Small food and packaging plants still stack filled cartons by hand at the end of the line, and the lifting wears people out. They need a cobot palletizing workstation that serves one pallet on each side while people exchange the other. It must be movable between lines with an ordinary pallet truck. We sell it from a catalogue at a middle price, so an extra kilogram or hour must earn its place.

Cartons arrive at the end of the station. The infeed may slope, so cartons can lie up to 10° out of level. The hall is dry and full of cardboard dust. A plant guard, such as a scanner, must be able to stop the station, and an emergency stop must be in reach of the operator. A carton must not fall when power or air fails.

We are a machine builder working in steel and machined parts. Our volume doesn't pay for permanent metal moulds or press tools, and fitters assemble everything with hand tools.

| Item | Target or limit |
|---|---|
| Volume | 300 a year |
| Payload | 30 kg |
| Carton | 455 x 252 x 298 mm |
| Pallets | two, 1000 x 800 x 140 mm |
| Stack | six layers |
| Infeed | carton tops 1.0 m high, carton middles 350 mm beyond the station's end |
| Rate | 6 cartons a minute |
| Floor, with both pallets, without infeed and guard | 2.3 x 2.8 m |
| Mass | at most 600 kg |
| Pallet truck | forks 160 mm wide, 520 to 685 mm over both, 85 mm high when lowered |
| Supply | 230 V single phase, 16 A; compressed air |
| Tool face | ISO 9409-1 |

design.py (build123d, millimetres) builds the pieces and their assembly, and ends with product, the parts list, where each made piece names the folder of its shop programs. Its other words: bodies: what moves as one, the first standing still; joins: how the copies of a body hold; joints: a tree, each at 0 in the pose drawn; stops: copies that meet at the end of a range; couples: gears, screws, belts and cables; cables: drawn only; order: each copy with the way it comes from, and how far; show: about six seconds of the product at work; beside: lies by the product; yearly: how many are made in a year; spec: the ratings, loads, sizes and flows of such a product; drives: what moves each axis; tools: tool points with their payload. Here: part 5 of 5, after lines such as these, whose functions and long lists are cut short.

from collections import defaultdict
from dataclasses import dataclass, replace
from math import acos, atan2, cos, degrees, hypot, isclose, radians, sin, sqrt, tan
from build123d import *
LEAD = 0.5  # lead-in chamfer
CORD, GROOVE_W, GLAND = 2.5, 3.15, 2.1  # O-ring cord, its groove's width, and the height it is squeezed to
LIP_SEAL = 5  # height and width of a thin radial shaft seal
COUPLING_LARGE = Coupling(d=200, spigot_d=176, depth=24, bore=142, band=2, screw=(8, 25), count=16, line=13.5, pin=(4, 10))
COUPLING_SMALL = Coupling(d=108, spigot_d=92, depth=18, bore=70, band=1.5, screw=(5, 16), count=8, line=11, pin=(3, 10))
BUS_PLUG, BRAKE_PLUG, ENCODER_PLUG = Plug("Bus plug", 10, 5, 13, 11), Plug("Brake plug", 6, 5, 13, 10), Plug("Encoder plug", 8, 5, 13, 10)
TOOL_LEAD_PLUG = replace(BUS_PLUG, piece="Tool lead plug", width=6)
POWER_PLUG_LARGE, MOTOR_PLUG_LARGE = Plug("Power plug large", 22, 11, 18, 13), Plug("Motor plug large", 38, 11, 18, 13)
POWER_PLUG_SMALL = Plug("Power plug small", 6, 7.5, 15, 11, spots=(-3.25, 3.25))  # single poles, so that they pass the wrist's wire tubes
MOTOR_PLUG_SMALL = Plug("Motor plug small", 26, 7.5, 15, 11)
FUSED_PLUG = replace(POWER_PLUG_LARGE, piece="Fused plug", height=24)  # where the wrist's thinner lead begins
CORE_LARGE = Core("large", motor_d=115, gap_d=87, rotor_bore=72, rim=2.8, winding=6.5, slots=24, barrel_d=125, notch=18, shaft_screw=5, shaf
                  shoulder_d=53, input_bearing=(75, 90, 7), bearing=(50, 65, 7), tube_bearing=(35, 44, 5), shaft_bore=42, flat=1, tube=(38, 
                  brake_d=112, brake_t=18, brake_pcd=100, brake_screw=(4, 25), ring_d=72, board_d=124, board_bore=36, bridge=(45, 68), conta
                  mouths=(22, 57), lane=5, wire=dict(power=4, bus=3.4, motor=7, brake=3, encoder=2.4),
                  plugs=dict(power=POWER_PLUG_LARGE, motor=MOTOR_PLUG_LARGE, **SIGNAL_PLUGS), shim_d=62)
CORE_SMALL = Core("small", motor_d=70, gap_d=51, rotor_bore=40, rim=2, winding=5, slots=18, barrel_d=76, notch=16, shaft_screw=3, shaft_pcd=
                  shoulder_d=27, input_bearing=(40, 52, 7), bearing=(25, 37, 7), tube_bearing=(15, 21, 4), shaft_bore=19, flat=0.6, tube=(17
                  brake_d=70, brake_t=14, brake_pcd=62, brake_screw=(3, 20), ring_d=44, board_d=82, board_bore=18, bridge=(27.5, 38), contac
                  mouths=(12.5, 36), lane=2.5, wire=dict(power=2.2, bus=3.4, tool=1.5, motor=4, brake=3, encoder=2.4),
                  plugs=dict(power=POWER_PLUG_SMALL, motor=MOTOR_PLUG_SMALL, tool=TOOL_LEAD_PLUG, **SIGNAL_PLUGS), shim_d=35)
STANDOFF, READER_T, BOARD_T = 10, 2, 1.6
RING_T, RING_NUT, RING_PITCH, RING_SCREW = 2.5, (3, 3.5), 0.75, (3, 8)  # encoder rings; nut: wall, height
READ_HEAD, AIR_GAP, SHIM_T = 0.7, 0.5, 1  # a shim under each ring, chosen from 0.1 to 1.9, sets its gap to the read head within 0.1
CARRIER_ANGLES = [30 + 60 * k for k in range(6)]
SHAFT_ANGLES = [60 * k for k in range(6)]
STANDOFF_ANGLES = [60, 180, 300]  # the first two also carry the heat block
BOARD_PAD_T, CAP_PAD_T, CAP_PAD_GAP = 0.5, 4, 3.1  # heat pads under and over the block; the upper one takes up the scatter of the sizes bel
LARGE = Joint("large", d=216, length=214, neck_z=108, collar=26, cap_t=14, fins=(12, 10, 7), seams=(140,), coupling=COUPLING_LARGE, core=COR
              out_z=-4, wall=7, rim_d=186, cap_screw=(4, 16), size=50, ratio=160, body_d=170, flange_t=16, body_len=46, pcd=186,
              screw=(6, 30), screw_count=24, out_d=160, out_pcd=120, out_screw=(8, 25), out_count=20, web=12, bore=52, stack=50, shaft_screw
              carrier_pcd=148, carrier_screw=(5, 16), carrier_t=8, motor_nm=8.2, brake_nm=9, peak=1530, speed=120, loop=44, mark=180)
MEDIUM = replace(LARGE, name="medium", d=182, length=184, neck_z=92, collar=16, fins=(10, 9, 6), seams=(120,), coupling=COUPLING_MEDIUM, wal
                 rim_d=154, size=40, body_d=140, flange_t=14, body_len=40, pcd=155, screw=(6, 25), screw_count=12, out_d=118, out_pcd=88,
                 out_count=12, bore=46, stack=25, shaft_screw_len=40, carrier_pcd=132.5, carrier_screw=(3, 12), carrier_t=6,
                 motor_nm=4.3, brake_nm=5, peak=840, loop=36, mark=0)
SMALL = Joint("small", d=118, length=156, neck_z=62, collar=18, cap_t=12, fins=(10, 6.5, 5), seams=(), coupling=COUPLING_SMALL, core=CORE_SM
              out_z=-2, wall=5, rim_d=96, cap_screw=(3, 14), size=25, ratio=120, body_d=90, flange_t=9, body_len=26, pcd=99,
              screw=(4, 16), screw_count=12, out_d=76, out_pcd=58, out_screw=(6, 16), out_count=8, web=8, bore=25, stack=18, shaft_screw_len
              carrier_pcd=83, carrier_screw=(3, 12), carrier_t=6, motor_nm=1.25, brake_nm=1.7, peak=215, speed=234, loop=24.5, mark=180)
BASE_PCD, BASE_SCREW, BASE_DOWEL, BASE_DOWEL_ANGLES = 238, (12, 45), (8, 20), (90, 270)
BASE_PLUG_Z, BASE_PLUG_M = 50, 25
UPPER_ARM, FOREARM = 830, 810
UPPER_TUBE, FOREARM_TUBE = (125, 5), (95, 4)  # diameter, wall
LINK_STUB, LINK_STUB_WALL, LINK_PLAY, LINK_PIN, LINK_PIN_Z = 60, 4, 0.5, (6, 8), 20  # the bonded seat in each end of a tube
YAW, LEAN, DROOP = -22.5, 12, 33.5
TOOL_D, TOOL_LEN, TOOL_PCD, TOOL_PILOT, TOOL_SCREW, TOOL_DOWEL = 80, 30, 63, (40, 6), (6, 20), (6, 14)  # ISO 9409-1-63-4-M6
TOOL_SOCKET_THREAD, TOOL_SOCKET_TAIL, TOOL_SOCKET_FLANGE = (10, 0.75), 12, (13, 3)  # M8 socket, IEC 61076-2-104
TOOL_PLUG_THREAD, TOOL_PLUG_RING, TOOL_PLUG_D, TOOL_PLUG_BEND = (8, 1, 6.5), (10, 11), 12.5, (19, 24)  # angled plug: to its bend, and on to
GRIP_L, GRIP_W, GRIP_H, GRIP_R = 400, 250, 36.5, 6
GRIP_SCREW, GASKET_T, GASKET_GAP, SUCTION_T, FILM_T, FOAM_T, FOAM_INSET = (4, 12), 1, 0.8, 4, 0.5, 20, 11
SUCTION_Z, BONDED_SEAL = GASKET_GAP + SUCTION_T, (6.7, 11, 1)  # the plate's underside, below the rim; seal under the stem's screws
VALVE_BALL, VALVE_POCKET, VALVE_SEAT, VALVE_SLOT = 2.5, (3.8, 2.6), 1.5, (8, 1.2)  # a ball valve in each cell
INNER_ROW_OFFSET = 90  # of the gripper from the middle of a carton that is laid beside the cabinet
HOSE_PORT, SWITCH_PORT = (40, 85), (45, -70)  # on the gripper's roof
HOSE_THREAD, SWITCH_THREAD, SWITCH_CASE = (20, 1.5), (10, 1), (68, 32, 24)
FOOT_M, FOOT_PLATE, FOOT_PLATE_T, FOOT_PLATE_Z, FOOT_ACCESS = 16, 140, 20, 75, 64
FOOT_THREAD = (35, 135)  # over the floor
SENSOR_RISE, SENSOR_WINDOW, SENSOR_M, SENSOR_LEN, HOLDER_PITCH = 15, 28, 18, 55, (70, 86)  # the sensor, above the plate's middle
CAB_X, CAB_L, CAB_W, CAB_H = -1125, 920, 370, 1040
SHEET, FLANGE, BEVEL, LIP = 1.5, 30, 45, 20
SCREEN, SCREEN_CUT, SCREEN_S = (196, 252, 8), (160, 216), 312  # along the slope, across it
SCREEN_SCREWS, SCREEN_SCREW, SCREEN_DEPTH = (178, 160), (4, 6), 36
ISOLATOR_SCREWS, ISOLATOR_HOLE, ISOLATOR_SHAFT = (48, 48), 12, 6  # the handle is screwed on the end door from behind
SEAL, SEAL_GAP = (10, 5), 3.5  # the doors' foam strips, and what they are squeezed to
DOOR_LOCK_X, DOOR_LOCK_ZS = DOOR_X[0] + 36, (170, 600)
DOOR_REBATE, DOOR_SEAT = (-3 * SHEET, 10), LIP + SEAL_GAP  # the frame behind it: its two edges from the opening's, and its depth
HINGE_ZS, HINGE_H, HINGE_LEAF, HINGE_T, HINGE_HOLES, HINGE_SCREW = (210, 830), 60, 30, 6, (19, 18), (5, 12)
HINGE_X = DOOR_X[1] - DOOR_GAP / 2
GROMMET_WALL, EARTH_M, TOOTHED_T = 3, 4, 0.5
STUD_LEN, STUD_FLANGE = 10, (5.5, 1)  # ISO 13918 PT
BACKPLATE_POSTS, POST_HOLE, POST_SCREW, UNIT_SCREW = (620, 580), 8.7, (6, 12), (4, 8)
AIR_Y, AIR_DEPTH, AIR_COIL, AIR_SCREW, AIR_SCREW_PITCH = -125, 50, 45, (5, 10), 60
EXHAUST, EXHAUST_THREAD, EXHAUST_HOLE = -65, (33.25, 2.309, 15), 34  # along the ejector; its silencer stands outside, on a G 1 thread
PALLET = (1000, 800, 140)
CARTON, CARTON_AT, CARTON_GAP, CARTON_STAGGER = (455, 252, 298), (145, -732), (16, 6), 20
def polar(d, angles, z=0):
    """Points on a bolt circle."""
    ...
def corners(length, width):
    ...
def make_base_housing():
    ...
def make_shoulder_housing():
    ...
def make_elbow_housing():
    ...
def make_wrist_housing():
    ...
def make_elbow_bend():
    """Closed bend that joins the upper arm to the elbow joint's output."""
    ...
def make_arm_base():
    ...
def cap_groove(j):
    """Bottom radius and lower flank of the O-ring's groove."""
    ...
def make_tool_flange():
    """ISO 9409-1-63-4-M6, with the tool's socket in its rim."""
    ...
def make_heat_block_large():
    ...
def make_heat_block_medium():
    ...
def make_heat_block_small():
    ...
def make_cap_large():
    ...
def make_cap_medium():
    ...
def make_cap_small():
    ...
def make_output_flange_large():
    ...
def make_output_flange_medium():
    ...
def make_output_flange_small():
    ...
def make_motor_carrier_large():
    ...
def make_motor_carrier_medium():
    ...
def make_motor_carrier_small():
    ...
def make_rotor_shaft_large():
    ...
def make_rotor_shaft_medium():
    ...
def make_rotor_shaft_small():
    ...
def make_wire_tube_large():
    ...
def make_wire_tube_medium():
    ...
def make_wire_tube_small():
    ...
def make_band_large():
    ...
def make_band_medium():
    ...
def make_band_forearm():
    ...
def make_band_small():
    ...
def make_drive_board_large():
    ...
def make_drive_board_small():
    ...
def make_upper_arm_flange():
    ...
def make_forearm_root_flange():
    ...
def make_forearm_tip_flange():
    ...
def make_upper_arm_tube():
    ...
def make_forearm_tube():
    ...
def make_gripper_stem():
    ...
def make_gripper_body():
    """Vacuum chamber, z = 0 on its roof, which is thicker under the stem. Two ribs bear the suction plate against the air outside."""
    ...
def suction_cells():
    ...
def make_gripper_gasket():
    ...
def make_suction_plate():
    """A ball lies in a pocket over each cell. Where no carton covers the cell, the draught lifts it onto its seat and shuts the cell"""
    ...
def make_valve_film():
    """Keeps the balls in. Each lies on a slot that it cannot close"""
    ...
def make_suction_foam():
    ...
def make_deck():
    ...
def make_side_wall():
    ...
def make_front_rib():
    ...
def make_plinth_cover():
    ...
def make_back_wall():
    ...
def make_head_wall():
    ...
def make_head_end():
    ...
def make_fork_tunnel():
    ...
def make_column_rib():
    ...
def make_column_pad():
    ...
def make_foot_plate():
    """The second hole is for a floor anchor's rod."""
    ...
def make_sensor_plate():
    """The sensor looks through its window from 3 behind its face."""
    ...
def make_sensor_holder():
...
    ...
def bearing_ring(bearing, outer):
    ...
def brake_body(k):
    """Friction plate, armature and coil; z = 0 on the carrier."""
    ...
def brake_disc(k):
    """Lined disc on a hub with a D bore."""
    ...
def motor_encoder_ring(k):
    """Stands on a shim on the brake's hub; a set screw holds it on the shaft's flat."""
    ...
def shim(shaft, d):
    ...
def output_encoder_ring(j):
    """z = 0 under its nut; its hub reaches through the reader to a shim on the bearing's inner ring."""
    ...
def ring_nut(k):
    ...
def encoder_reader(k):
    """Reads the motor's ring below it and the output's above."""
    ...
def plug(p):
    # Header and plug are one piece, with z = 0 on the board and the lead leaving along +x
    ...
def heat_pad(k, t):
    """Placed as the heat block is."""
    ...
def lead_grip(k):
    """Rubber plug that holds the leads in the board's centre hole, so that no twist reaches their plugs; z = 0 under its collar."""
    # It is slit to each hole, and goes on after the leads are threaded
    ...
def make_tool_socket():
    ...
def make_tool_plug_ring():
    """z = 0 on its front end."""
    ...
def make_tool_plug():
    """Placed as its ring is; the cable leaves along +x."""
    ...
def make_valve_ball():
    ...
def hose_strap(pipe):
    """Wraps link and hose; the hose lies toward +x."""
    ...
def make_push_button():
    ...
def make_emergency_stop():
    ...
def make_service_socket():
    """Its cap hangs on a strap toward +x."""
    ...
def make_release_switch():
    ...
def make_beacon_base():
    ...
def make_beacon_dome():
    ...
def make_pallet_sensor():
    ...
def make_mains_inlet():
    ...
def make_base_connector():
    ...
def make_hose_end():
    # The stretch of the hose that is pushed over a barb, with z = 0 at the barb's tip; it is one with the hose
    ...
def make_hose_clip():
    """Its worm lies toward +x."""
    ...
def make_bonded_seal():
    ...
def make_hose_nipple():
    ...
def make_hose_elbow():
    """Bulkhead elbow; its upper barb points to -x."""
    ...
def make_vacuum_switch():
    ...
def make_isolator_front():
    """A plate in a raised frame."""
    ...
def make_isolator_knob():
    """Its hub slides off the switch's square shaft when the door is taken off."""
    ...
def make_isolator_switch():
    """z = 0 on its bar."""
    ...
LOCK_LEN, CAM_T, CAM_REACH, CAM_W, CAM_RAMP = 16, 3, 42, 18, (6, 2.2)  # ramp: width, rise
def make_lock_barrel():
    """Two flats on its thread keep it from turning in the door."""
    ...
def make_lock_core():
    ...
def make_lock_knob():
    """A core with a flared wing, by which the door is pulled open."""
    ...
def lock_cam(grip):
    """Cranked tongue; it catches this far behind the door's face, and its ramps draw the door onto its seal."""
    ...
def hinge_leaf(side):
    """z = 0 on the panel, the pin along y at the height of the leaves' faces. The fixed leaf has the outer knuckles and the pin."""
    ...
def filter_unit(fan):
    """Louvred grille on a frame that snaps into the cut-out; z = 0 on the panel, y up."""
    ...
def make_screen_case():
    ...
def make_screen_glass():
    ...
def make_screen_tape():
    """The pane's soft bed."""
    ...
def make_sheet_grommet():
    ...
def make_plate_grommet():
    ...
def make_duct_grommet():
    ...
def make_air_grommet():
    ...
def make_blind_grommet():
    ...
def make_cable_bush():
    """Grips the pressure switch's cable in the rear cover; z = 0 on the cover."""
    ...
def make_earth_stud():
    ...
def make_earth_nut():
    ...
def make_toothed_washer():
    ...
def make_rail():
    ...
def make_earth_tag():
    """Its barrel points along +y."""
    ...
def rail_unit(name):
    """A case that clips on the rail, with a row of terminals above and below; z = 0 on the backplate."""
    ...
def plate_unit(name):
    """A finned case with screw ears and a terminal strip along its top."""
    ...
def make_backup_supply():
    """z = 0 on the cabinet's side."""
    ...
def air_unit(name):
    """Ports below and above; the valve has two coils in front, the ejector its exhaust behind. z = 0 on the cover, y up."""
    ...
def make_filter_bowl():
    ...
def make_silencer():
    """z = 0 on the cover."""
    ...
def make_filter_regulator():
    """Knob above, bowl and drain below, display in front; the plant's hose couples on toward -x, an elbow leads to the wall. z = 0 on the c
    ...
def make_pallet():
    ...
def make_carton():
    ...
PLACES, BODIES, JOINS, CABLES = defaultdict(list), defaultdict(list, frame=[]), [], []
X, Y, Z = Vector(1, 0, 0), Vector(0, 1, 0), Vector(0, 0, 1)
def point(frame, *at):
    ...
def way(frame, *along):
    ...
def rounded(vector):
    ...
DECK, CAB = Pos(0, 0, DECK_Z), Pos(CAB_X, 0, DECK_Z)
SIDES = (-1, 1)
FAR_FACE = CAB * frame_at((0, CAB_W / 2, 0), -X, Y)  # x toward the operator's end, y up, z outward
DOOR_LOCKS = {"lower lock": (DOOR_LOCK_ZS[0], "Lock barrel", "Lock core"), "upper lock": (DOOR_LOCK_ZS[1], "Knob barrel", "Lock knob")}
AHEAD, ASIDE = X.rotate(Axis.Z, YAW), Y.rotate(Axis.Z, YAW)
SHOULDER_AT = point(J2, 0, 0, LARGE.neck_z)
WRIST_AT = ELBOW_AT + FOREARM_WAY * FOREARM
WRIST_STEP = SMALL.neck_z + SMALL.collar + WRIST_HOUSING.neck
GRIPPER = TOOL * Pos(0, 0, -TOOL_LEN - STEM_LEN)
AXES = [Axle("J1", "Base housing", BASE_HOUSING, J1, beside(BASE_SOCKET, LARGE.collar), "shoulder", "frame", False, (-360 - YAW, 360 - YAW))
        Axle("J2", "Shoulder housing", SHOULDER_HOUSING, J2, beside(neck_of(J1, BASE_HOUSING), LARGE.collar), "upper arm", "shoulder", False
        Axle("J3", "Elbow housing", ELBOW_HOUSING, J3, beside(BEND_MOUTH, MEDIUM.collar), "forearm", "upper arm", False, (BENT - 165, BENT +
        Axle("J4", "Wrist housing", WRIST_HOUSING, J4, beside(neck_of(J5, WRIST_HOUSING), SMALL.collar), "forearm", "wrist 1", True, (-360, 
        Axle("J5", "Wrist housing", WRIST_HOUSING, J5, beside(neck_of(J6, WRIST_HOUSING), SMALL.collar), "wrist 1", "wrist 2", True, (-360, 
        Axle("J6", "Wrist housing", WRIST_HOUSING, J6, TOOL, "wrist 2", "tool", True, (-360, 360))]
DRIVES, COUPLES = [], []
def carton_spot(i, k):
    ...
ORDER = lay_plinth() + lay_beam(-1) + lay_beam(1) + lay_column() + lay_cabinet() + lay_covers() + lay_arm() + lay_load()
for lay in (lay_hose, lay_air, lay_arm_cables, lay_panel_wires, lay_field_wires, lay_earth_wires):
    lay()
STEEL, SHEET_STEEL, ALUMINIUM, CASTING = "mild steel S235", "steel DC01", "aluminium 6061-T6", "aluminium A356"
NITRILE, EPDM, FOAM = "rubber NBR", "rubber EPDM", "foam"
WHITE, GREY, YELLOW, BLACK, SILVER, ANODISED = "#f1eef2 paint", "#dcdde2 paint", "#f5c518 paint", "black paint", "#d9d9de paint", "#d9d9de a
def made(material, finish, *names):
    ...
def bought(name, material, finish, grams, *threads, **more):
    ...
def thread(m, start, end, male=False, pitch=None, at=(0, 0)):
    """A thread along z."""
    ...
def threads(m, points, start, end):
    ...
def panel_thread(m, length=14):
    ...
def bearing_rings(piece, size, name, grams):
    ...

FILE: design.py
def joint_pieces(j, reducer_kg, mean_nm, tilting_nm, motor_grams, brake_watts, brake_grams):
    k, size = j.core, j.name
    reducer = (f"strain wave reducer, hollow high-torque unit {j.size}, {j.ratio} to 1, {mean_nm} N m mean load, {j.peak} peak, "
               f"with input bearing and crossed roller bearing on a {j.out_d} circle, {tilting_nm} N m tilting")
    motor = f"frameless torque motor {k.motor_d} x {j.stack}, bore {k.rotor_bore}, {j.motor_nm} N m, wound for 48 V and {j.speed * j.ratio // 6} rpm, with thermistor"
    brake = f"hollow spring-applied brake {j.brake_nm} N m, 48 V {brake_watts} W, bore {k.bearing[0]}, {k.brake_d} x {k.brake_t}"
    return {
        f"Reducer case {size}": bought(reducer, "alloy steel", "grey steel", 565 * reducer_kg, *threads(j.carrier_screw[0], polar(j.carrier_pcd, CARRIER_ANGLES), j.back_z, j.back_z - 10)),
        f"Reducer output {size}": bought(reducer, "bearing steel", "bright steel", 310 * reducer_kg, *threads(j.out_screw[0], polar(j.out_pcd, j.out_angles), j.out_z, j.out_z + 2 * j.out_screw[0])),
        f"Wave generator {size}": bought(reducer, "alloy steel", "bright steel", 110 * reducer_kg, *threads(k.shaft_screw, polar(k.shaft_pcd, SHAFT_ANGLES), j.input_z, j.input_z - 12)),
        **bearing_rings("Input bearing", size, reducer, k.input_bearing[0]),
        f"Stator stack {size}": bought(motor, "laminated silicon steel", "steel", motor_grams[0]),
        f"Stator winding {size}": bought(motor, "copper, potted", "copper", motor_grams[1]),
        f"Rotor {size}": bought(motor, "steel ring with neodymium magnets", "nickel", motor_grams[2]),
        f"Brake body {size}": bought(brake, STEEL, "zinc steel", 0.88 * brake_grams, *threads(3, polar(k.brake_pcd, STANDOFF_ANGLES), k.brake_t, k.brake_t - 7.5)),
        f"Brake disc {size}": bought(brake, "steel hub, disc with linings", "blackened steel", 0.12 * brake_grams),
        f"Output seal {size}": bought(f"thin rotary shaft seal {j.skirt_d} x {j.seal_d} x {LIP_SEAL}, one greased lip, nbr", NITRILE, "black rubber", j.seal_d / 10),
        f"Cap seal {size}": {"bought": f"ORING {2 * cap_groove(j)[0] - CORD + GLAND:.0f}x{CORD}"},
        **made(ALUMINIUM, ANODISED, f"Cap {size}", f"Output flange {size}"),
        **made(ALUMINIUM, "aluminium", f"Motor carrier {size}", f"Wire tube {size}", f"Heat block {size}"),
        **made("alloy steel 42CrMo4", "blackened steel", f"Rotor shaft {size}")}


def plug_piece(p, name, finish="black plastic"):
    return {p.piece: bought(f"upright keyed board header with latching side-entry plug, {name}", "PA6-GF30 V0", finish, round(p.width * p.depth * p.height / 400, 1))}


def shim_grams(bore, d):
    return round((d * d - bore * bore) * SHIM_T / 162, 1)


def core_pieces(k, bearing_grams, tube_bearing_grams, encoder_grams, contact, amps, power_poles):
    size, m, pad, ball_bearing = k.name, k.tube_bearing[0], k.bridge[0] * k.bridge[1] / 800, "thin section ball bearing {} x {} x {}, shielded".format
    return {
        **bearing_rings("Bearing", size, ball_bearing(*k.bearing), bearing_grams),
        **bearing_rings("Tube bearing", size, ball_bearing(*k.tube_bearing), tube_bearing_grams),
        f"Motor encoder ring {size}": bought(f"magnetic encoder ring {k.ring_d}, bore {k.bearing[0]}, absolute", "stainless steel 430", "blackened steel", encoder_grams,
                                             {**thread(RING_SCREW[0], 0, 0), "from": [k.ring_d / 2, 0, RING_SCREW[0]], "to": [k.bearing[0] / 2, 0, RING_SCREW[0]]}),
        f"Output encoder ring {size}": bought(f"magnetic encoder ring {k.ring_d} on a hub, bore {m}, absolute", "stainless steel 430", "blackened steel", encoder_grams),
        f"Ring nut {size}": bought(f"slotted ring nut M{m} x {RING_PITCH}", "brass", "brass", m / 4, thread(m, 0, RING_NUT[1], pitch=RING_PITCH)),
        f"Encoder reader {size}": bought(f"dual absolute encoder reader {k.brake_d}, 19 bit, air gap {AIR_GAP} within 0.2, with battery-free turn counter, SPI, 3.3 V", "FR4", "#1d4f91 plastic", encoder_grams / 3),
        f"Motor ring shim {size}": bought(f"shim ring {k.bearing[0]} x {k.shim_d} x {SHIM_T}, steel, DIN 988", STEEL, "bright steel", shim_grams(k.bearing[0], k.shim_d)),
        f"Output ring shim {size}": bought(f"peelable laminated shim {m} x {k.tube[0]} x {SHIM_T}, layers 0.05", "stainless steel 304", "stainless steel", shim_grams(m, k.tube[0])),
        **plug_piece(k.plugs["power"], f"{power_poles} {contact} mm, {amps} A", "#f0c814 plastic"),
        **plug_piece(k.plugs["motor"], f"3 contacts {contact} mm, {amps} A, and 2 signal pins", "#e07b1a plastic"),
        f"Lead grip {size}": bought(f"slit rubber strain relief bush for a {k.board_bore} mm hole, three leads", EPDM, "black rubber", k.board_bore**2 / 240),
        f"Board pad {size}": bought(f"self-adhesive insulating thermal pad {BOARD_PAD_T} mm, 3 W/mK, {k.bridge[1] - 2} long", "silicone", "grey rubber", pad * BOARD_PAD_T),
        f"Gap pad {size}": bought(f"self-adhesive soft thermal pad {CAP_PAD_T} mm, 5 W/mK, {k.bridge[1] - 2} long", "silicone", "#8fb4d9 rubber", pad * CAP_PAD_T),
        **made("FR4", "green", f"Drive board {size}")}


PANEL_NUTS = {18: (24, 4), 19: (24, 4), 22: (27, 4), 32: (38, 6)}  # across flats, height
SCREW_STANDARDS = {"Cap": "ISO4762", "Button": "ISO7380", "Sunk": "ISO10642", "Set": "ISO4026"}
BEACON, ISOLATOR, LOCK = "LED dome beacon 60, 24 V 2 W, M22", "door-coupling isolator handle 64 x 64, red and yellow", "quarter-turn lock 19 x 16, slot insert"
SCREEN_UNIT, HINGE, KNOB_LOCK = "touch panel 10.4 inch, 24 V 12 W", "butt hinge 60 x 60, 180 degrees", "quarter-turn lock 19 x 16, keyed wing knob"
M8_PLUG, FOAM_STRIP = "moulded angled plug M8 A with screw ring, 4 pins, 30 V, 3 A", "self-adhesive closed-cell EPDM foam strip {} x {}".format(*SEAL)
VACUUM_FILTER = "vacuum filter 1500 l/min, 10 micron element, clear bowl, barbs 20"
cam_thread = thread(5, -LOCK_LEN - CAM_T, 10 - LOCK_LEN - CAM_T)
button = lambda name, finish: bought(name, "PA6", finish, 30, panel_thread(22))
unit = lambda name, finish, grams, material="PC-ABS V0": bought(name, material, finish, grams)
air_threads = threads(AIR_SCREW[0], [(0, s * AIR_SCREW_PITCH / 2) for s in SIDES], 0, 11)

PIECES = {
    **made(STEEL, GREY, "Deck", "Side wall", "Front rib", "Back wall", "Head wall", "Head end", "Fork tunnel", "Column rib", "Column pad", "Foot plate"),
    **made(STEEL, GREY, "Sensor frame", "Sensor plate", "Sensor holder"), **made(SHEET_STEEL, GREY, "Plinth cover"),
    **made(STEEL, YELLOW, "Beam tube", "Beam flange", "Beam end", "Beam sole", "Beam leg"), **made(SHEET_STEEL, YELLOW, "Beam cap"),
    **made(STEEL, BLACK, "Column foot", "Column tube", "Gusset", "Column head", "Pedestal flange", "Pedestal tube", "Pedestal", "Duct", "Duct end", "Riser", "Riser foot"),
    **made(SHEET_STEEL, WHITE, "Near side", "Far side", "Console", "Bulkhead", "Door frame", "Side door", "End door", "End rail", "Mid cover", "Rear cover", "Hatch"),
    **made(STEEL, WHITE, "Front lid", "Rear lid", "End door rib", "Isolator bar"), **made(STEEL, "zinc steel", "Backplate"),
    **made(CASTING, BLACK, "Arm base"), **made(CASTING, SILVER, "Base housing", "Shoulder housing", "Elbow bend", "Elbow housing", "Wrist housing"),
    **made(ALUMINIUM, BLACK, "Upper arm tube", "Upper arm flange", "Forearm tube", "Forearm root flange", "Forearm tip flange"),
    **made(ALUMINIUM, ANODISED, "Tool flange", "Gripper stem"), **made(ALUMINIUM, "#1c1c1e anodised", "Gripper body", "Suction plate"),
    **made(NITRILE, "black rubber", "Gripper gasket"), **made(FOAM, "black foam", "Suction foam"), **made("PET", "clear", "Valve film"),
    **made(EPDM, "#cfd0d4 rubber", "Band large", "Band medium", "Band forearm", "Band small"),
    "Base band": {"folder": "band_large", "material": EPDM, "finish": "black rubber"},
    **joint_pieces(LARGE, 9.6, 1096, 1600, (1100, 370, 680), 18, 850), **joint_pieces(MEDIUM, 5, 586, 700, (550, 260, 340), 14, 850),
    **joint_pieces(SMALL, 1.5, 140, 250, (160, 110, 112), 9, 280),
    **core_pieces(CORE_LARGE, 52, 15, 90, contact=6, amps=100, power_poles="2 contacts"),
    **core_pieces(CORE_SMALL, 22, 3.5, 40, contact=3.5, amps=35, power_poles="single pole, coded plus or minus, contact"),
    **plug_piece(FUSED_PLUG, "2 contacts 6 mm, 100 A, with blade fuse 25 A 58 V", "#c0281e plastic"),
    **plug_piece(BUS_PLUG, "8 poles, pitch 2, 2 A"), **plug_piece(TOOL_LEAD_PLUG, "4 poles, pitch 2, 2 A", "white plastic"),
    **plug_piece(BRAKE_PLUG, "4 poles, pitch 2, 2 A"), **plug_piece(ENCODER_PLUG, "6 poles, pitch 2, 2 A"),
    **{name: {"bought": f"{SCREW_STANDARDS[name.split()[0]]} {name.split()[-1]}"} for name in PLACES if " screw M" in name},
    **{f"Panel nut M{m}": bought(f"panel nut M{m}", "brass", "nickel", m / 3, thread(m, 0, high, pitch=panel_thread(m)["pitch"])) for m, (_, high) in PANEL_NUTS.items()},
    "Clinch nut": {"bought": "CLINCH M5"}, "Clinch post": {"bought": "STANDOFF M6x20", "finish": WHITE}, "Foot nut": {"bought": "ISO4032 M16"},
    "Door post": {"bought": "STANDOFF M5x5"},
    "Side door seal": bought(FOAM_STRIP, FOAM, "black foam", 20), "End door seal": bought(FOAM_STRIP, FOAM, "black foam", 12),
    "Base dowel": {"bought": "ISO2338 8x20"}, "Tool dowel": {"bought": "ISO2338 6x14"}, "Link pin": {"bought": "ISO2338 6x8"},
    "Clocking pin 4": {"bought": "ISO2338 4x10"}, "Clocking pin 3": {"bought": "ISO2338 3x10"},
    "Diamond dowel": bought("relieved locating pin 8 m6 x 20, hardened and ground", "tool steel", "ground steel", 7),
    "Standoff": bought("brass board post M3 x 10, stud below and thread above", "brass", "brass", 2.2, thread(3, 0, -6, True), thread(3, STANDOFF, STANDOFF - 6)),
    "Levelling foot": bought("fixed levelling foot M16 x 100, steel base 80 on a rubber pad, 800 kg", "zinc steel", "zinc steel", 560, thread(FOOT_M, *FOOT_THREAD, True)),
    "Pallet sensor": bought("photoelectric sensor M18, diffuse, 24 V PNP", "brass", "blackened steel", 60, panel_thread(SENSOR_M)),
    "Screen case": bought(SCREEN_UNIT, "PC-ABS V0", "black plastic", 900, *threads(SCREEN_SCREW[0], corners(*SCREEN_SCREWS), 0, SCREEN[2] - 2)),
    "Screen glass": bought(SCREEN_UNIT, "glass", "#55565e plastic", 130), "Screen tape": bought(SCREEN_UNIT, FOAM, "black foam", 1),
    "Sheet grommet": bought("rubber grommet for a 50 mm hole, 50 x 44, 1.5 mm panel", EPDM, "black rubber", 7),
    "Plate grommet": bought("rubber grommet for a 40 mm hole, 40 x 34, 6 mm panel", EPDM, "black rubber", 8),
    "Duct grommet": bought("rubber grommet for a 25 mm hole, 25 x 19, 3 mm panel", EPDM, "black rubber", 2.5),
    "Air grommet": bought("rubber grommet for a 14 mm hole, 14 x 11, 1.5 mm panel", EPDM, "black rubber", 0.6),
    "Blind grommet": bought("blind rubber grommet for a 16 mm hole, 1.5 mm panel", EPDM, "black rubber", 1.3),
    "Cable bush": bought("rubber strain relief bush for an 8 mm hole, cable 4", EPDM, "black rubber", 0.5),
    "Earth stud": bought("weld stud M4 x 10, ISO 13918 PT, steel 4.8, copper plated", STEEL, "copper plated steel", 0.88, thread(EARTH_M, 2, STUD_LEN, True)),
    "Earth nut": {"bought": "ISO4032 M4"},
    "Toothed washer": bought("toothed lock washer DIN 6797 A4.3", "spring steel", "zinc steel", 0.1),
    "Emergency stop": button("emergency stop button 22, head 40, twist release, 2 NC", "#c0281e plastic"),
    "Start button": button("push button 22, momentary, 1 NO, green", "#1c8a4a plastic"), "Pause button": button("push button 22, momentary, 1 NC, red", "#c0281e plastic"),
    "Reset button": button("push button 22, momentary, 1 NO, white", "white plastic"), "Service socket": button("panel socket 22 with cap, 8 poles", "black plastic"),
    "Release switch": button("key selector 22, off, on and hold-to-run with spring return, 2 NO", "black plastic"),
    "Beacon base": bought(BEACON, "PC", "black plastic", 60, panel_thread(22)), "Beacon dome": bought(BEACON, "PC", "clear", 10),
    "Isolator front": bought(ISOLATOR, "PA6", "#f0c814 plastic", 40, *threads(UNIT_SCREW[0], corners(*ISOLATOR_SCREWS), 0, UNIT_SCREW[1])),
    "Isolator knob": bought(ISOLATOR, "PA6", "#a51c1c plastic", 30),
    "Isolator switch": bought("load switch 2 poles, 32 A 230 V, base mounted, with shrouded terminals and 6 mm shaft", "PA6 V0", "grey plastic", 190),
    "Lock barrel": bought(LOCK, "zinc", "chrome", 22, panel_thread(19, LOCK_LEN)), "Lock core": bought(LOCK, "zinc", "blackened steel", 14, cam_thread),
    "Knob barrel": bought(KNOB_LOCK, "zinc", "chrome", 22, panel_thread(19, LOCK_LEN)), "Lock knob": bought(KNOB_LOCK, "zinc", "chrome", 55, cam_thread),
    "Lock cam": bought("cranked lock tongue 42 with ramps, grip 6.5", "zinc steel", "zinc steel", 26), "Deep lock cam": bought("cranked lock tongue 42 with ramps, grip 25", "zinc steel", "zinc steel", 25),
    "Hinge fixed leaf": bought(HINGE, "zinc", "black paint", 80), "Hinge door leaf": bought(HINGE, "zinc", "black paint", 70),
    "Filter fan": bought("filter fan 160, 24 V 8 W, 100 m3/h, snap-in", "ABS V0", "#cdd0d6 plastic", 450), "Exhaust filter": bought("exhaust filter 160, snap-in", "ABS V0", "#c4c9cf plastic", 200),
    "Mounting rail": unit("DIN rail 35 x 7.5, EN 60715", "zinc steel", 190, "galvanised steel"), "Earth tag": unit("ring terminal M4, 4 mm2", "tin", 2.5, "copper"),
    "Terminal block": unit("DIN terminal blocks 6 mm2, 41 A, with earth terminals", "grey plastic", 150), "Circuit breaker": unit("circuit breaker 2 poles, C20, 230 V", "white plastic", 240),
    "Control supply": unit("DIN power supply 230 V to 24 V 240 W", "aluminium", 900, "aluminium"), "Safety relay": unit("configurable safety relay 24 V, stop and guard inputs, timed contacts, PL d", "#f0c814 plastic", 330),
    "IO module": unit("CANopen I/O module 24 V, 16 in, 16 out", "#3a3d44 plastic", 260), "Contactor": unit("DC contactor 48 V 80 A, coil 24 V", "#4a4d55 plastic", 520),
    "Mains filter": unit("mains filter 230 V 20 A", "zinc steel", 600, "steel"), "Arm supply": unit("enclosed power supply 230 V to 48 V 3000 W", "aluminium", 4000, "aluminium"),
    "Brake chopper": unit("brake chopper 48 V with resistor 300 W", "aluminium", 900, "aluminium"), "Controller": unit("robot controller, CAN FD and CANopen master, 24 V 60 W", "black paint", 2600, "aluminium"),
    "Backup supply": bought("DC backup supply 48 V 5 A with NiMH cells, charger, fuse and start input", "aluminium", "aluminium", 1600, *threads(UNIT_SCREW[0], BACKUP_SCREWS, 0, UNIT_SCREW[1] + 1)),
    "Backup converter": unit("DIN DC converter 48 V to 24 V 150 W, with decoupling diode", "aluminium", 510, "aluminium"),
    "Precharge relay": unit("DIN relay, 1 NO 48 V DC 8 A, coil 24 V", "grey plastic", 70), "Precharge resistor": unit("aluminium-housed resistor 10 ohm 100 W", "aluminium", 115, "aluminium"),
    "Mains inlet": bought("panel inlet 230 V 32 A, 3 poles, M32", "PA6 V0", "#1f5fb0 plastic", 90, panel_thread(32)),
    "Filter regulator": bought("filter regulator G1/4, 10 bar, with drain, coupling plug, push-in elbow and digital pressure switch 24 V PNP", "aluminium", "aluminium", 420,
                               *threads(AIR_SCREW[0], REGULATOR_SCREWS, 0, 11)),
    "Air valve": bought("double solenoid valve 5/2 G1/4, bistable, two coils 24 V 3 W", "aluminium", "aluminium", 340, *air_threads),
    "Ejector": bought("multi-stage vacuum ejector 1400 l/min with non-return flap and air-piloted release valve", "aluminium", "black paint", 720, *air_threads,
                      thread(EXHAUST_THREAD[0], 0, EXHAUST_THREAD[2] + 2, pitch=EXHAUST_THREAD[1], at=(0, EXHAUST))),
    "Silencer": bought("exhaust silencer G 1", "PA6", "black plastic", 80, thread(EXHAUST_THREAD[0], 0, -EXHAUST_THREAD[2], True, EXHAUST_THREAD[1])),
    "Vacuum filter": bought(VACUUM_FILTER, "PA6", "black plastic", 340, *air_threads), "Filter bowl": bought(VACUUM_FILTER, "PC", "clear", 90),
    "Hose elbow": bought("bulkhead hose elbow 20, M32", "aluminium", "aluminium", 110, panel_thread(32)),
    "Hose nipple": bought("hose nipple 20, M20 x 1.5 with sealing ring", "aluminium", "aluminium", 42, thread(HOSE_THREAD[0], 0, -9, True, HOSE_THREAD[1])),
    "Hose end": bought("end of the vacuum hose 20 x 25", EPDM, "black rubber", 5), "Hose clip": bought("worm drive hose clip 16 to 27, band 9", "stainless steel 304", "stainless steel", 13),
    "Bonded seal": bought("bonded seal M6, 6.7 x 11 x 1, nitrile, 400 bar", "zinc steel", "zinc steel", 0.4),
    "Vacuum switch": bought("vacuum switch -1 to 0 bar, 12 to 24 V PNP, M10 x 1 with sealing ring", "PBT-GF30", "black plastic", 55, thread(SWITCH_THREAD[0], 0, -8, True, SWITCH_THREAD[1])),
    "Valve ball": {"bought": f"BALL {VALVE_BALL}", "rattles": True},
    "Tool socket": bought("screw-in socket M8 A, 4 pins, 30 V, 3 A, M10 x 0.75 with sealing ring", "brass", "nickel", 6.3,
                          thread(TOOL_SOCKET_THREAD[0], 0, -TOOL_SOCKET_TAIL, True, TOOL_SOCKET_THREAD[1]),
                          thread(TOOL_PLUG_THREAD[0], TOOL_SOCKET_FLANGE[1], TOOL_SOCKET_FLANGE[1] - TOOL_PLUG_THREAD[2] - LEAD, pitch=TOOL_PLUG_THREAD[1])),
    "Tool plug": bought(M8_PLUG, "PA6", "black plastic", 3.3),
    "Tool plug ring": bought(M8_PLUG, "brass", "nickel", 2.7, thread(TOOL_PLUG_THREAD[0], 0, TOOL_PLUG_THREAD[2], True, TOOL_PLUG_THREAD[1])),
    "Base connector": bought("hybrid connector M25 with plug, 48 V 70 A, bus and safety lines", "zinc", "black paint", 150, panel_thread(BASE_PLUG_M)),
    "Upper arm strap": bought("hook and loop strap 25 x 500", "webbing", "black fabric", 12, flexible=True), "Forearm strap": bought("hook and loop strap 25 x 400", "webbing", "black fabric", 10, flexible=True),
    "Pallet": bought("nine-leg plastic pallet 1000 x 800 x 140", "HDPE", "#1565c0 plastic", 6000, prop=True),
    "Carton": bought("filled carton 455 x 252 x 298", "card", "#c4a088 card", 10000, prop=True),
}


def copies(name, piece):
    return [place * piece for place in PLACES[name]]


if __name__ == "__main__":
    assembly = Compound(children=[
        *copies("Deck", make_deck()),  # Deck
        *copies("Column pad", make_column_pad()),  # Column pad
        *copies("Side wall", make_side_wall()),  # Side wall
        *copies("Column rib", make_column_rib()),  # Column rib
        *copies("Front rib", make_front_rib()),  # Front rib
        *copies("Back wall", make_back_wall()),  # Back wall
        *copies("Head wall", make_head_wall()),  # Head wall
        *copies("Head end", make_head_end()),  # Head end
        *copies("Fork tunnel", make_fork_tunnel()),  # Fork tunnel
        *copies("Foot plate", make_foot_plate()),  # Foot plate
        *copies("Sensor plate", make_sensor_plate()),  # Sensor plate
        *copies("Sensor frame", make_sensor_frame()),  # Sensor frame
        *copies("Sensor holder", make_sensor_holder()),  # Sensor holder
        *copies("Plinth cover", make_plinth_cover()),  # Plinth cover
        *copies("Beam tube", make_beam_tube()),  # Beam tube
        *copies("Beam sole", make_beam_sole()),  # Beam sole
        *copies("Beam flange", make_beam_flange()),  # Beam flange
        *copies("Beam end", make_beam_end()),  # Beam end
        *copies("Beam leg", make_beam_leg()),  # Beam leg
        *copies("Beam cap", make_beam_cap()),  # Beam cap
        *copies("Column foot", make_column_foot()),  # Column foot
        *copies("Column tube", make_column_tube()),  # Column tube
        *copies("Gusset", make_gusset()),  # Gusset
        *copies("Column head", make_column_head()),  # Column head
        *copies("Pedestal flange", make_pedestal_flange()),  # Pedestal flange
        *copies("Pedestal tube", make_pedestal_tube()),  # Pedestal tube

        *copies("Pedestal", make_pedestal()),  # Pedestal
        *copies("Near side", make_near_side()),  # Near side
        *copies("Far side", make_far_side()),  # Far side
        *copies("Bulkhead", make_bulkhead()),  # Bulkhead
        *copies("Door frame", make_door_frame()),  # Door frame
        *copies("End rail", make_end_rail()),  # End rail
        *copies("Isolator bar", make_isolator_bar()),  # Isolator bar
        *copies("Console", make_console()),  # Console
        *copies("Backplate", make_backplate()),  # Backplate
        *copies("End door", make_end_door()),  # End door
        *copies("End door rib", make_end_door_rib()),  # End door rib
        *copies("Side door", make_side_door()),  # Side door
        *copies("Mid cover", make_mid_cover()),  # Mid cover
        *copies("Rear cover", make_rear_cover()),  # Rear cover
        *copies("Hatch", make_hatch()),  # Hatch
        *copies("Front lid", make_front_lid()),  # Front lid
        *copies("Riser", make_riser()),  # Riser
        *copies("Riser foot", make_riser_foot()),  # Riser foot
        *copies("Duct", make_duct()),  # Duct
        *copies("Duct end", make_duct_end()),  # Duct end
        *copies("Rear lid", make_rear_lid()),  # Rear lid
        *copies("Arm base", make_arm_base()),  # Arm base
        *copies("Rotor shaft large", make_rotor_shaft_large()),  # Rotor shaft large
        *copies("Motor carrier large", make_motor_carrier_large()),  # Motor carrier large
        *copies("Output flange large", make_output_flange_large()),  # Output flange large
        *copies("Wire tube large", make_wire_tube_large()),  # Wire tube large
        *copies("Cap large", make_cap_large()),  # Cap large
        *copies("Heat block large", make_heat_block_large()),  # Heat block large
        *copies("Base housing", make_base_housing()),  # Base housing
        *copies("Drive board large", make_drive_board_large()),  # Drive board large
        *copies("Base band", make_band_large()),  # Base band
        *copies("Shoulder housing", make_shoulder_housing()),  # Shoulder housing
        *copies("Band large", make_band_large()),  # Band large
        *copies("Upper arm tube", make_upper_arm_tube()),  # Upper arm tube
        *copies("Upper arm flange", make_upper_arm_flange()),  # Upper arm flange
        *copies("Band medium", make_band_medium()),  # Band medium
        *copies("Elbow bend", make_elbow_bend()),  # Elbow bend
        *copies("Rotor shaft medium", make_rotor_shaft_medium()),  # Rotor shaft medium
        *copies("Motor carrier medium", make_motor_carrier_medium()),  # Motor carrier medium
        *copies("Output flange medium", make_output_flange_medium()),  # Output flange medium
        *copies("Wire tube medium", make_wire_tube_medium()),  # Wire tube medium
        *copies("Cap medium", make_cap_medium()),  # Cap medium
        *copies("Heat block medium", make_heat_block_medium()),  # Heat block medium
        *copies("Elbow housing", make_elbow_housing()),  # Elbow housing
        *copies("Forearm tube", make_forearm_tube()),  # Forearm tube
        *copies("Forearm root flange", make_forearm_root_flange()),  # Forearm root flange
        *copies("Forearm tip flange", make_forearm_tip_flange()),  # Forearm tip flange
        *copies("Band forearm", make_band_forearm()),  # Band forearm
        *copies("Rotor shaft small", make_rotor_shaft_small()),  # Rotor shaft small
        *copies("Motor carrier small", make_motor_carrier_small()),  # Motor carrier small
        *copies("Output flange small", make_output_flange_small()),  # Output flange small
        *copies("Wire tube small", make_wire_tube_small()),  # Wire tube small
        *copies("Cap small", make_cap_small()),  # Cap small
        *copies("Heat block small", make_heat_block_small()),  # Heat block small
        *copies("Wrist housing", make_wrist_housing()),  # Wrist housing
        *copies("Drive board small", make_drive_board_small()),  # Drive board small
        *copies("Band small", make_band_small()),  # Band small
        *copies("Tool flange", make_tool_flange()),  # Tool flange
        *copies("Gripper stem", make_gripper_stem()),  # Gripper stem
        *copies("Gripper body", make_gripper_body()),  # Gripper body
        *copies("Gripper gasket", make_gripper_gasket()),  # Gripper gasket
        *copies("Suction plate", make_suction_plate()),  # Suction plate
        *copies("Valve film", make_valve_film()),  # Valve film
        *copies("Suction foam", make_suction_foam()),  # Suction foam
        *copies("Plate grommet", make_plate_grommet()),  # Plate grommet
        *copies("Levelling foot", make_levelling_foot()),  # Levelling foot
        *copies("Foot nut", nut(16, 24, 14.8)),  # Foot nut
        *copies("Toothed washer", make_toothed_washer()),  # Toothed washer
        *copies("Earth tag", make_earth_tag()),  # Earth tag
        *copies("Pallet sensor", make_pallet_sensor()),  # Pallet sensor
        *copies("Panel nut M18", nut(18, *PANEL_NUTS[18])),  # Panel nut M18
        *copies("Base dowel", dowel(*BASE_DOWEL)),  # Base dowel
        *copies("Diamond dowel", make_diamond_dowel()),  # Diamond dowel
        *copies("Clinch post", make_clinch_post()),  # Clinch post
        *copies("Door post", make_door_post()),  # Door post
        *copies("Side door seal", make_side_door_seal()),  # Side door seal
        *copies("End door seal", make_end_door_seal()),  # End door seal
        *copies("Blind grommet", make_blind_grommet()),  # Blind grommet
        *copies("Clinch nut", make_clinch_nut()),  # Clinch nut
        *copies("Sheet grommet", make_sheet_grommet()),  # Sheet grommet
        *copies("Mounting rail", make_rail()),  # Mounting rail
        *copies("Terminal block", rail_unit("Terminal block")),  # Terminal block
        *copies("Circuit breaker", rail_unit("Circuit breaker")),  # Circuit breaker
        *copies("Control supply", rail_unit("Control supply")),  # Control supply
        *copies("Safety relay", rail_unit("Safety relay")),  # Safety relay
        *copies("IO module", rail_unit("IO module")),  # IO module
        *copies("Contactor", rail_unit("Contactor")),  # Contactor
        *copies("Backup converter", rail_unit("Backup converter")),  # Backup converter
        *copies("Precharge relay", rail_unit("Precharge relay")),  # Precharge relay
        *copies("Precharge resistor", plate_unit("Precharge resistor")),  # Precharge resistor
        *copies("Mains filter", plate_unit("Mains filter")),  # Mains filter
        *copies("Arm supply", plate_unit("Arm supply")),  # Arm supply
        *copies("Brake chopper", plate_unit("Brake chopper")),  # Brake chopper
        *copies("Controller", plate_unit("Controller")),  # Controller
        *copies("Backup supply", make_backup_supply()),  # Backup supply
        *copies("Screen case", make_screen_case()),  # Screen case
        *copies("Screen tape", make_screen_tape()),  # Screen tape
        *copies("Screen glass", make_screen_glass()),  # Screen glass
        *copies("Service socket", make_service_socket()),  # Service socket
        *copies("Panel nut M22", nut(22, *PANEL_NUTS[22])),  # Panel nut M22
        *copies("Emergency stop", make_emergency_stop()),  # Emergency stop
        *copies("Start button", make_push_button()),  # Start button
        *copies("Pause button", make_push_button()),  # Pause button
        *copies("Reset button", make_push_button()),  # Reset button
        *copies("Beacon base", make_beacon_base()),  # Beacon base
        *copies("Beacon dome", make_beacon_dome()),  # Beacon dome
        *copies("Earth stud", make_earth_stud()),  # Earth stud
        *copies("Earth nut", make_earth_nut()),  # Earth nut
        *copies("Filter fan", filter_unit(fan=True)),  # Filter fan
        *copies("Isolator front", make_isolator_front()),  # Isolator front
        *copies("Isolator knob", make_isolator_knob()),  # Isolator knob
        *copies("Isolator switch", make_isolator_switch()),  # Isolator switch
        *copies("Lock barrel", make_lock_barrel()),  # Lock barrel
        *copies("Lock core", make_lock_core()),  # Lock core
        *copies("Knob barrel", make_lock_barrel()),  # Knob barrel
        *copies("Lock knob", make_lock_knob()),  # Lock knob
        *copies("Panel nut M19", nut(19, *PANEL_NUTS[19])),  # Panel nut M19
        *copies("Lock cam", lock_cam(2 * SHEET + SEAL_GAP)),  # Lock cam
        *copies("Deep lock cam", lock_cam(DOOR_SEAT + SHEET)),  # Deep lock cam
        *copies("Hinge fixed leaf", hinge_leaf(1)),  # Hinge fixed leaf
        *copies("Hinge door leaf", hinge_leaf(-1)),  # Hinge door leaf
        *copies("Exhaust filter", filter_unit(fan=False)),  # Exhaust filter
        *copies("Mains inlet", make_mains_inlet()),  # Mains inlet
        *copies("Panel nut M32", nut(32, *PANEL_NUTS[32])),  # Panel nut M32
        *copies("Air grommet", make_air_grommet()),  # Air grommet
        *copies("Release switch", make_release_switch()),  # Release switch
        *copies("Filter regulator", make_filter_regulator()),  # Filter regulator
        *copies("Air valve", air_unit("Air valve")),  # Air valve
        *copies("Ejector", air_unit("Ejector")),  # Ejector
        *copies("Silencer", make_silencer()),  # Silencer
        *copies("Vacuum filter", air_unit("Vacuum filter")),  # Vacuum filter
        *copies("Filter bowl", make_filter_bowl()),  # Filter bowl
        *copies("Hose end", make_hose_end()),  # Hose end
        *copies("Hose clip", make_hose_clip()),  # Hose clip
        *copies("Duct grommet", make_duct_grommet()),  # Duct grommet
        *copies("Hose elbow", make_hose_elbow()),  # Hose elbow
        *copies("Base connector", make_base_connector()),  # Base connector
        *copies("Reducer case large", reducer_case(LARGE)),  # Reducer case large
        *copies("Reducer output large", reducer_output(LARGE)),  # Reducer output large
        *copies("Wave generator large", wave_generator(LARGE)),  # Wave generator large
        *copies("Input bearing inner ring large", bearing_ring(CORE_LARGE.input_bearing, outer=False)),  # Input bearing inner ring large
        *copies("Input bearing outer ring large", bearing_ring(CORE_LARGE.input_bearing, outer=True)),  # Input bearing outer ring large
        *copies("Rotor large", motor_rotor(LARGE)),  # Rotor large
        *copies("Stator stack large", stator_stack(LARGE)),  # Stator stack large
        *copies("Bearing inner ring large", bearing_ring(CORE_LARGE.bearing, outer=False)),  # Bearing inner ring large
        *copies("Bearing outer ring large", bearing_ring(CORE_LARGE.bearing, outer=True)),  # Bearing outer ring large
        *copies("Stator winding large", stator_winding(LARGE)),  # Stator winding large
        *copies("Brake body large", brake_body(CORE_LARGE)),  # Brake body large
        *copies("Brake disc large", brake_disc(CORE_LARGE)),  # Brake disc large
        *copies("Motor encoder ring large", motor_encoder_ring(CORE_LARGE)),  # Motor encoder ring large
        *copies("Motor ring shim large", shim(CORE_LARGE.bearing[0], CORE_LARGE.shim_d)),  # Motor ring shim large
        *copies("Output ring shim large", shim(CORE_LARGE.tube_bearing[0], CORE_LARGE.tube[0])),  # Output ring shim large
        *copies("Encoder reader large", encoder_reader(CORE_LARGE)),  # Encoder reader large
        *copies("Cap seal large", o_ring(cap_groove(LARGE)[0])),  # Cap seal large
        *copies("Output seal large", lip_seal(LARGE)),  # Output seal large
        *copies("Standoff", make_standoff()),  # Standoff
        *copies("Output encoder ring large", output_encoder_ring(LARGE)),  # Output encoder ring large
        *copies("Tube bearing inner ring large", bearing_ring(CORE_LARGE.tube_bearing, outer=False)),  # Tube bearing inner ring large
        *copies("Tube bearing outer ring large", bearing_ring(CORE_LARGE.tube_bearing, outer=True)),  # Tube bearing outer ring large
        *copies("Ring nut large", ring_nut(CORE_LARGE)),  # Ring nut large
        *copies("Lead grip large", lead_grip(CORE_LARGE)),  # Lead grip large
        *copies("Power plug large", plug(POWER_PLUG_LARGE)),  # Power plug large
        *copies("Motor plug large", plug(MOTOR_PLUG_LARGE)),  # Motor plug large
        *copies("Board pad large", heat_pad(CORE_LARGE, BOARD_PAD_T)),  # Board pad large
        *copies("Gap pad large", heat_pad(CORE_LARGE, CAP_PAD_T)),  # Gap pad large
        *copies("Reducer case medium", reducer_case(MEDIUM)),  # Reducer case medium
        *copies("Reducer output medium", reducer_output(MEDIUM)),  # Reducer output medium
        *copies("Wave generator medium", wave_generator(MEDIUM)),  # Wave generator medium
        *copies("Input bearing inner ring medium", bearing_ring(CORE_LARGE.input_bearing, outer=False)),  # Input bearing inner ring medium
        *copies("Input bearing outer ring medium", bearing_ring(CORE_LARGE.input_bearing, outer=True)),  # Input bearing outer ring medium
        *copies("Rotor medium", motor_rotor(MEDIUM)),  # Rotor medium
        *copies("Stator stack medium", stator_stack(MEDIUM)),  # Stator stack medium
        *copies("Stator winding medium", stator_winding(MEDIUM)),  # Stator winding medium
        *copies("Brake body medium", brake_body(CORE_LARGE)),  # Brake body medium
        *copies("Brake disc medium", brake_disc(CORE_LARGE)),  # Brake disc medium
        *copies("Cap seal medium", o_ring(cap_groove(MEDIUM)[0])),  # Cap seal medium
        *copies("Output seal medium", lip_seal(MEDIUM)),  # Output seal medium
        *copies("Reducer case small", reducer_case(SMALL)),  # Reducer case small
        *copies("Reducer output small", reducer_output(SMALL)),  # Reducer output small
        *copies("Wave generator small", wave_generator(SMALL)),  # Wave generator small
        *copies("Input bearing inner ring small", bearing_ring(CORE_SMALL.input_bearing, outer=False)),  # Input bearing inner ring small
        *copies("Input bearing outer ring small", bearing_ring(CORE_SMALL.input_bearing, outer=True)),  # Input bearing outer ring small
        *copies("Rotor small", motor_rotor(SMALL)),  # Rotor small
        *copies("Stator stack small", stator_stack(SMALL)),  # Stator stack small
        *copies("Bearing inner ring small", bearing_ring(CORE_SMALL.bearing, outer=False)),  # Bearing inner ring small
        *copies("Bearing outer ring small", bearing_ring(CORE_SMALL.bearing, outer=True)),  # Bearing outer ring small
        *copies("Stator winding small", stator_winding(SMALL)),  # Stator winding small
        *copies("Brake body small", brake_body(CORE_SMALL)),  # Brake body small
        *copies("Brake disc small", brake_disc(CORE_SMALL)),  # Brake disc small
        *copies("Motor encoder ring small", motor_encoder_ring(CORE_SMALL)),  # Motor encoder ring small
        *copies("Motor ring shim small", shim(CORE_SMALL.bearing[0], CORE_SMALL.shim_d)),  # Motor ring shim small
        *copies("Output ring shim small", shim(CORE_SMALL.tube_bearing[0], CORE_SMALL.tube[0])),  # Output ring shim small
        *copies("Encoder reader small", encoder_reader(CORE_SMALL)),  # Encoder reader small
        *copies("Cap seal small", o_ring(cap_groove(SMALL)[0])),  # Cap seal small
        *copies("Output seal small", lip_seal(SMALL)),  # Output seal small
        *copies("Output encoder ring small", output_encoder_ring(SMALL)),  # Output encoder ring small
        *copies("Tube bearing inner ring small", bearing_ring(CORE_SMALL.tube_bearing, outer=False)),  # Tube bearing inner ring small
        *copies("Tube bearing outer ring small", bearing_ring(CORE_SMALL.tube_bearing, outer=True)),  # Tube bearing outer ring small
        *copies("Ring nut small", ring_nut(CORE_SMALL)),  # Ring nut small
        *copies("Lead grip small", lead_grip(CORE_SMALL)),  # Lead grip small
        *copies("Power plug small", plug(POWER_PLUG_SMALL)),  # Power plug small
        *copies("Motor plug small", plug(MOTOR_PLUG_SMALL)),  # Motor plug small
        *copies("Board pad small", heat_pad(CORE_SMALL, BOARD_PAD_T)),  # Board pad small
        *copies("Gap pad small", heat_pad(CORE_SMALL, CAP_PAD_T)),  # Gap pad small
        *copies("Fused plug", plug(FUSED_PLUG)),  # Fused plug
        *copies("Bus plug", plug(BUS_PLUG)),  # Bus plug
        *copies("Tool lead plug", plug(TOOL_LEAD_PLUG)),  # Tool lead plug
        *copies("Brake plug", plug(BRAKE_PLUG)),  # Brake plug
        *copies("Encoder plug", plug(ENCODER_PLUG)),  # Encoder plug
        *copies("Clocking pin 4", dowel(*COUPLING_LARGE.pin)),  # Clocking pin 4
        *copies("Clocking pin 3", dowel(*COUPLING_SMALL.pin)),  # Clocking pin 3
        *copies("Link pin", dowel(*LINK_PIN)),  # Link pin
        *copies("Tool dowel", dowel(*TOOL_DOWEL)),  # Tool dowel
        *copies("Cable bush", make_cable_bush()),  # Cable bush
        *copies("Bonded seal", make_bonded_seal()),  # Bonded seal
        *copies("Hose nipple", make_hose_nipple()),  # Hose nipple
        *copies("Vacuum switch", make_vacuum_switch()),  # Vacuum switch
        *copies("Valve ball", make_valve_ball()),  # Valve ball
        *copies("Tool socket", make_tool_socket()),  # Tool socket
        *copies("Tool plug", make_tool_plug()),  # Tool plug
        *copies("Tool plug ring", make_tool_plug_ring()),  # Tool plug ring
        *copies("Upper arm strap", hose_strap(UPPER_TUBE)),  # Upper arm strap
        *copies("Forearm strap", hose_strap(FOREARM_TUBE)),  # Forearm strap
        *copies("Pallet", make_pallet()),  # Pallet
        *copies("Carton", make_carton()),  # Carton
        *copies("Button screw M4x8", button_screw(4, 8)),  # Button screw M4x8
        *copies("Button screw M5x10", button_screw(5, 10)),  # Button screw M5x10
        *copies("Button screw M6x10", button_screw(6, 10)),  # Button screw M6x10
        *copies("Cap screw M6x12", cap_screw(6, 12)),  # Cap screw M6x12
        *copies("Cap screw M12x25", cap_screw(12, 25)),  # Cap screw M12x25
        *copies("Cap screw M16x45", cap_screw(16, 45)),  # Cap screw M16x45
        *copies("Button screw M6x12", button_screw(6, 12)),  # Button screw M6x12
        *copies("Button screw M4x6", button_screw(4, 6)),  # Button screw M4x6
        *copies("Button screw M5x8", button_screw(5, 8)),  # Button screw M5x8
        *copies("Sunk screw M5x12", sunk_screw(5, 12)),  # Sunk screw M5x12
        *copies("Cap screw M12x45", cap_screw(12, 45)),  # Cap screw M12x45
        *copies("Cap screw M5x65", cap_screw(5, 65)),  # Cap screw M5x65
        *copies("Cap screw M5x16", cap_screw(5, 16)),  # Cap screw M5x16
        *copies("Cap screw M4x25", cap_screw(4, 25)),  # Cap screw M4x25
        *copies("Cap screw M6x30", cap_screw(6, 30)),  # Cap screw M6x30
        *copies("Cap screw M8x25", cap_screw(8, 25)),  # Cap screw M8x25
        *copies("Cap screw M3x6", cap_screw(3, 6)),  # Cap screw M3x6
        *copies("Set screw M3x8", set_screw(3, 8)),  # Set screw M3x8
        *copies("Cap screw M4x16", cap_screw(4, 16)),  # Cap screw M4x16
        *copies("Sunk screw M8x25", sunk_screw(8, 25)),  # Sunk screw M8x25
        *copies("Cap screw M5x40", cap_screw(5, 40)),  # Cap screw M5x40
        *copies("Cap screw M3x12", cap_screw(3, 12)),  # Cap screw M3x12
        *copies("Cap screw M6x25", cap_screw(6, 25)),  # Cap screw M6x25
        *copies("Sunk screw M6x20", sunk_screw(6, 20)),  # Sunk screw M6x20
        *copies("Cap screw M3x30", cap_screw(3, 30)),  # Cap screw M3x30
        *copies("Cap screw M3x20", cap_screw(3, 20)),  # Cap screw M3x20
        *copies("Cap screw M6x16", cap_screw(6, 16)),  # Cap screw M6x16
        *copies("Cap screw M3x14", cap_screw(3, 14)),  # Cap screw M3x14
        *copies("Sunk screw M5x16", sunk_screw(5, 16)),  # Sunk screw M5x16
        *copies("Cap screw M6x20", cap_screw(6, 20)),  # Cap screw M6x20
        *copies("Button screw M4x12", button_screw(4, 12)),  # Button screw M4x12
    ])


def reach(x, y, z, turn=0, tilt=0):
    """The six angles that bring the suction face level to this point, turned from square to the pallet; tilt then tips it."""
    aside, drop = SUCTION_AT.dot(ASIDE), WRIST_AT.Z - SUCTION_AT.Z
    out = sqrt(x * x + y * y - aside * aside)
    ahead, up = out - WRIST_STEP, z + drop - SHOULDER_AT.Z
    far, rise = hypot(ahead, up), degrees(atan2(up, ahead))
    corner = lambda a, b: degrees(acos((a * a + far * far - b * b) / (2 * a * far)))
    j1, j2 = degrees(atan2(y, x) - atan2(aside, out)) - YAW, 90 - rise - corner(UPPER_ARM, FOREARM) - LEAN
    j4 = corner(FOREARM, UPPER_ARM) - rise - DROOP
    return {a.name: round(angle, 1) for a, angle in zip(AXES, (j1, j2, j2 - j4, j4, tilt, turn - YAW - j1))}


def set_down(i, k, layer, over=3):
    """The pose that lays a carton. The inner row goes first, with the gripper across it and set outward, so that the wrist clears the cabinet."""
    (x, y), z = carton_spot(i, k), PALLET[2] + layer * CARTON[2] + over
    return reach(x, y - INNER_ROW_OFFSET, z, turn=-90) if k > 0 else reach(x, y, z, turn=-180)


SUCTION_AT = point(GRIPPER, 0, 0, -GRIP_H - SUCTION_Z - FILM_T - FOAM_T)
PICK = (1250, 0, 1000)  # a carton on the conveyor
hinge = lambda name, parent, child, at, axis, **more: {"name": name, "type": "hinge", "on": parent, "moves": child, "at": rounded(at), "axis": rounded(axis), **more}

product = {
    "name": "Cobot palletizing workstation, 30 kg",
    "yearly": 300,
    "pieces": PIECES,
    "bodies": dict(BODIES),
    "joins": JOINS,
    "joints": [
        *[hinge(a.name, *((a.body, a.out_body) if a.on_housing else (a.out_body, a.body)), a.frame.position, way(a.frame), range=list(a.span)) for a in AXES],
        *[hinge(a.name + " rotor", a.body, a.name + " rotor", a.frame.position, way(a.frame)) for a in AXES],
        hinge("side door", "frame", "side door", point(CAB, HINGE_X, CAB_W / 2 + HINGE_T, sum(HINGE_ZS) / 2), -Z, range=[0, 180], after={name: 90 for name in DOOR_LOCKS}, holds_by="hand"),
        *[hinge(name, "side door", name, point(FAR_FACE, -DOOR_LOCK_X, z), Y, range=[0, 90], holds_by=[f"{p}-{len(PLACES[p])}" for p in pieces[::-1]])
          for name, (z, *pieces) in DOOR_LOCKS.items()],
    ],
    "stops": [{"joint": "side door", "at": 0, "between": ["Side door-1", "Side door seal-1"]}, {"joint": "side door", "at": 180, "between": ["Hinge door leaf-1", "Hinge fixed leaf-1"]}],
    "couples": COUPLES,
    "drives": DRIVES,
    "tools": [{"on": "Gripper body-1", "at": rounded(SUCTION_AT), "payload_kg": 30}],
    # Rails
    #   230 V 16 A: mains inlet, terminals, isolator, breaker C20, filter, then both supplies. Earth: from the inlet to the rear cover,
    #     and by the terminals to the backplate, and from there to both doors and the deck. The shell is earthed by the backplate's posts.
    #   48 V 60 A, for the bridges only: arm supply, two contactors in series, brake chopper, base connector, then from drive board to drive board
    #     (to J3: 2 x 6 mm2 FEP, 70 A, plugs of 100 A; from the 25 A fuse in J3's plug to the wrist: 2 x 1.5 mm2, 27 A, plugs of 35 A).
    #     In the cabinet both poles are single cores of 10 mm2; the blue return runs unswitched from the base connector by the chopper to the supply.
    #     Precharge relay and resistor lie across the second contactor, which closes 0.3 s after them: the boards' 3.6 mF charge with 4.8 A at most.
    #   48 V 5 A, auxiliary: from the backup supply, ahead of the contactors, by the orange lead and the green bus cable to each board's logic,
    #     which makes its own 12 V and 3.3 V; through two contacts of the safety relay to the six brakes (1.6 A); and to the backup converter.
    #   24 V 10 A: control supply to controller, safety relay, I/O module, screen and fan. Without mains the backup converter feeds this rail (6 A).
    # Drivers and inputs
    #   Motors J1 and J2 (52 A rated, 74 peak) and J3 (27 and 41): bridge of the large drive board, orange lead 3 x 4 mm2 FEP.
    #   Motors J4 to J6 (12 A rated, 20 peak): bridge of the small drive board, orange lead 3 x 1 mm2 FEP.
    #   Each lead also brings the winding's thermistor. The controller shares the supply's 3 kW among the axes.
    #   Brakes: a low-side switch on each drive board, black lead; springs set them when it or the safety relay opens.
    #   Encoders: each reader by its grey lead to its drive board; the boards by the green bus cable to the controller.
    #   Emergency stop and guard socket (scanner or light curtain), two channels each, and reset: safety relay. It has the controller stop the arm,
    #     and after 0.5 s drops both torque-off lines (which feed the gate drivers), the brakes' line, both contactors and the precharge relay.
    #   Release switch: at "on" its first contact starts the backup supply, so that relay, controller and screen run with the mains off too.
    #     While the key is held further the safety relay feeds the brakes' line alone, and the axis chosen is eased by short pulses.
    #   Start, pause, four pallet sensors, air pressure switch, conveyor socket: inputs of the I/O module.
    #     Beacons and the air valve's two coils (grip, release): an output each.
    #   Screen and service socket: controller. Vacuum switch: black lead to the tool socket, and from there
    #     by three loose grey cores, 0.34 mm2 fine-stranded FEP, through the wire tube to the J6 board (12 V, return, input).
    "cables": CABLES,
    "order": ORDER,
    "beside": ["Pallet-1"],
    "show": [{"move": move, "seconds": seconds} for move, seconds in (
        (reach(*PICK), 1), (reach(*PICK[:2], PICK[2] + 350), 1), (reach(820, -650, 1350, turn=-120, tilt=15), 1.2), (set_down(-1, 1, 2, over=300), 1.4),
        (set_down(-1, 1, 2), 0.8), (set_down(-1, 1, 2, over=450), 0.7), ({a.name: 0 for a in AXES}, 1.6))],
    "spec": {"grams": 450000, "volts": 230, "watts": 3500, "mates": [["Tool flange-1", f"PCD {TOOL_PCD}"]],
             "flows": [{"of": "air", "bar": 0.6, "in": rounded(point(GRIPPER, *suction_cells()[0], -GRIP_H - SUCTION_Z - FOAM_T / 2)),
                        "out": rounded(point(GRIPPER, *HOSE_PORT, 30)), "bore": 1}]},
}
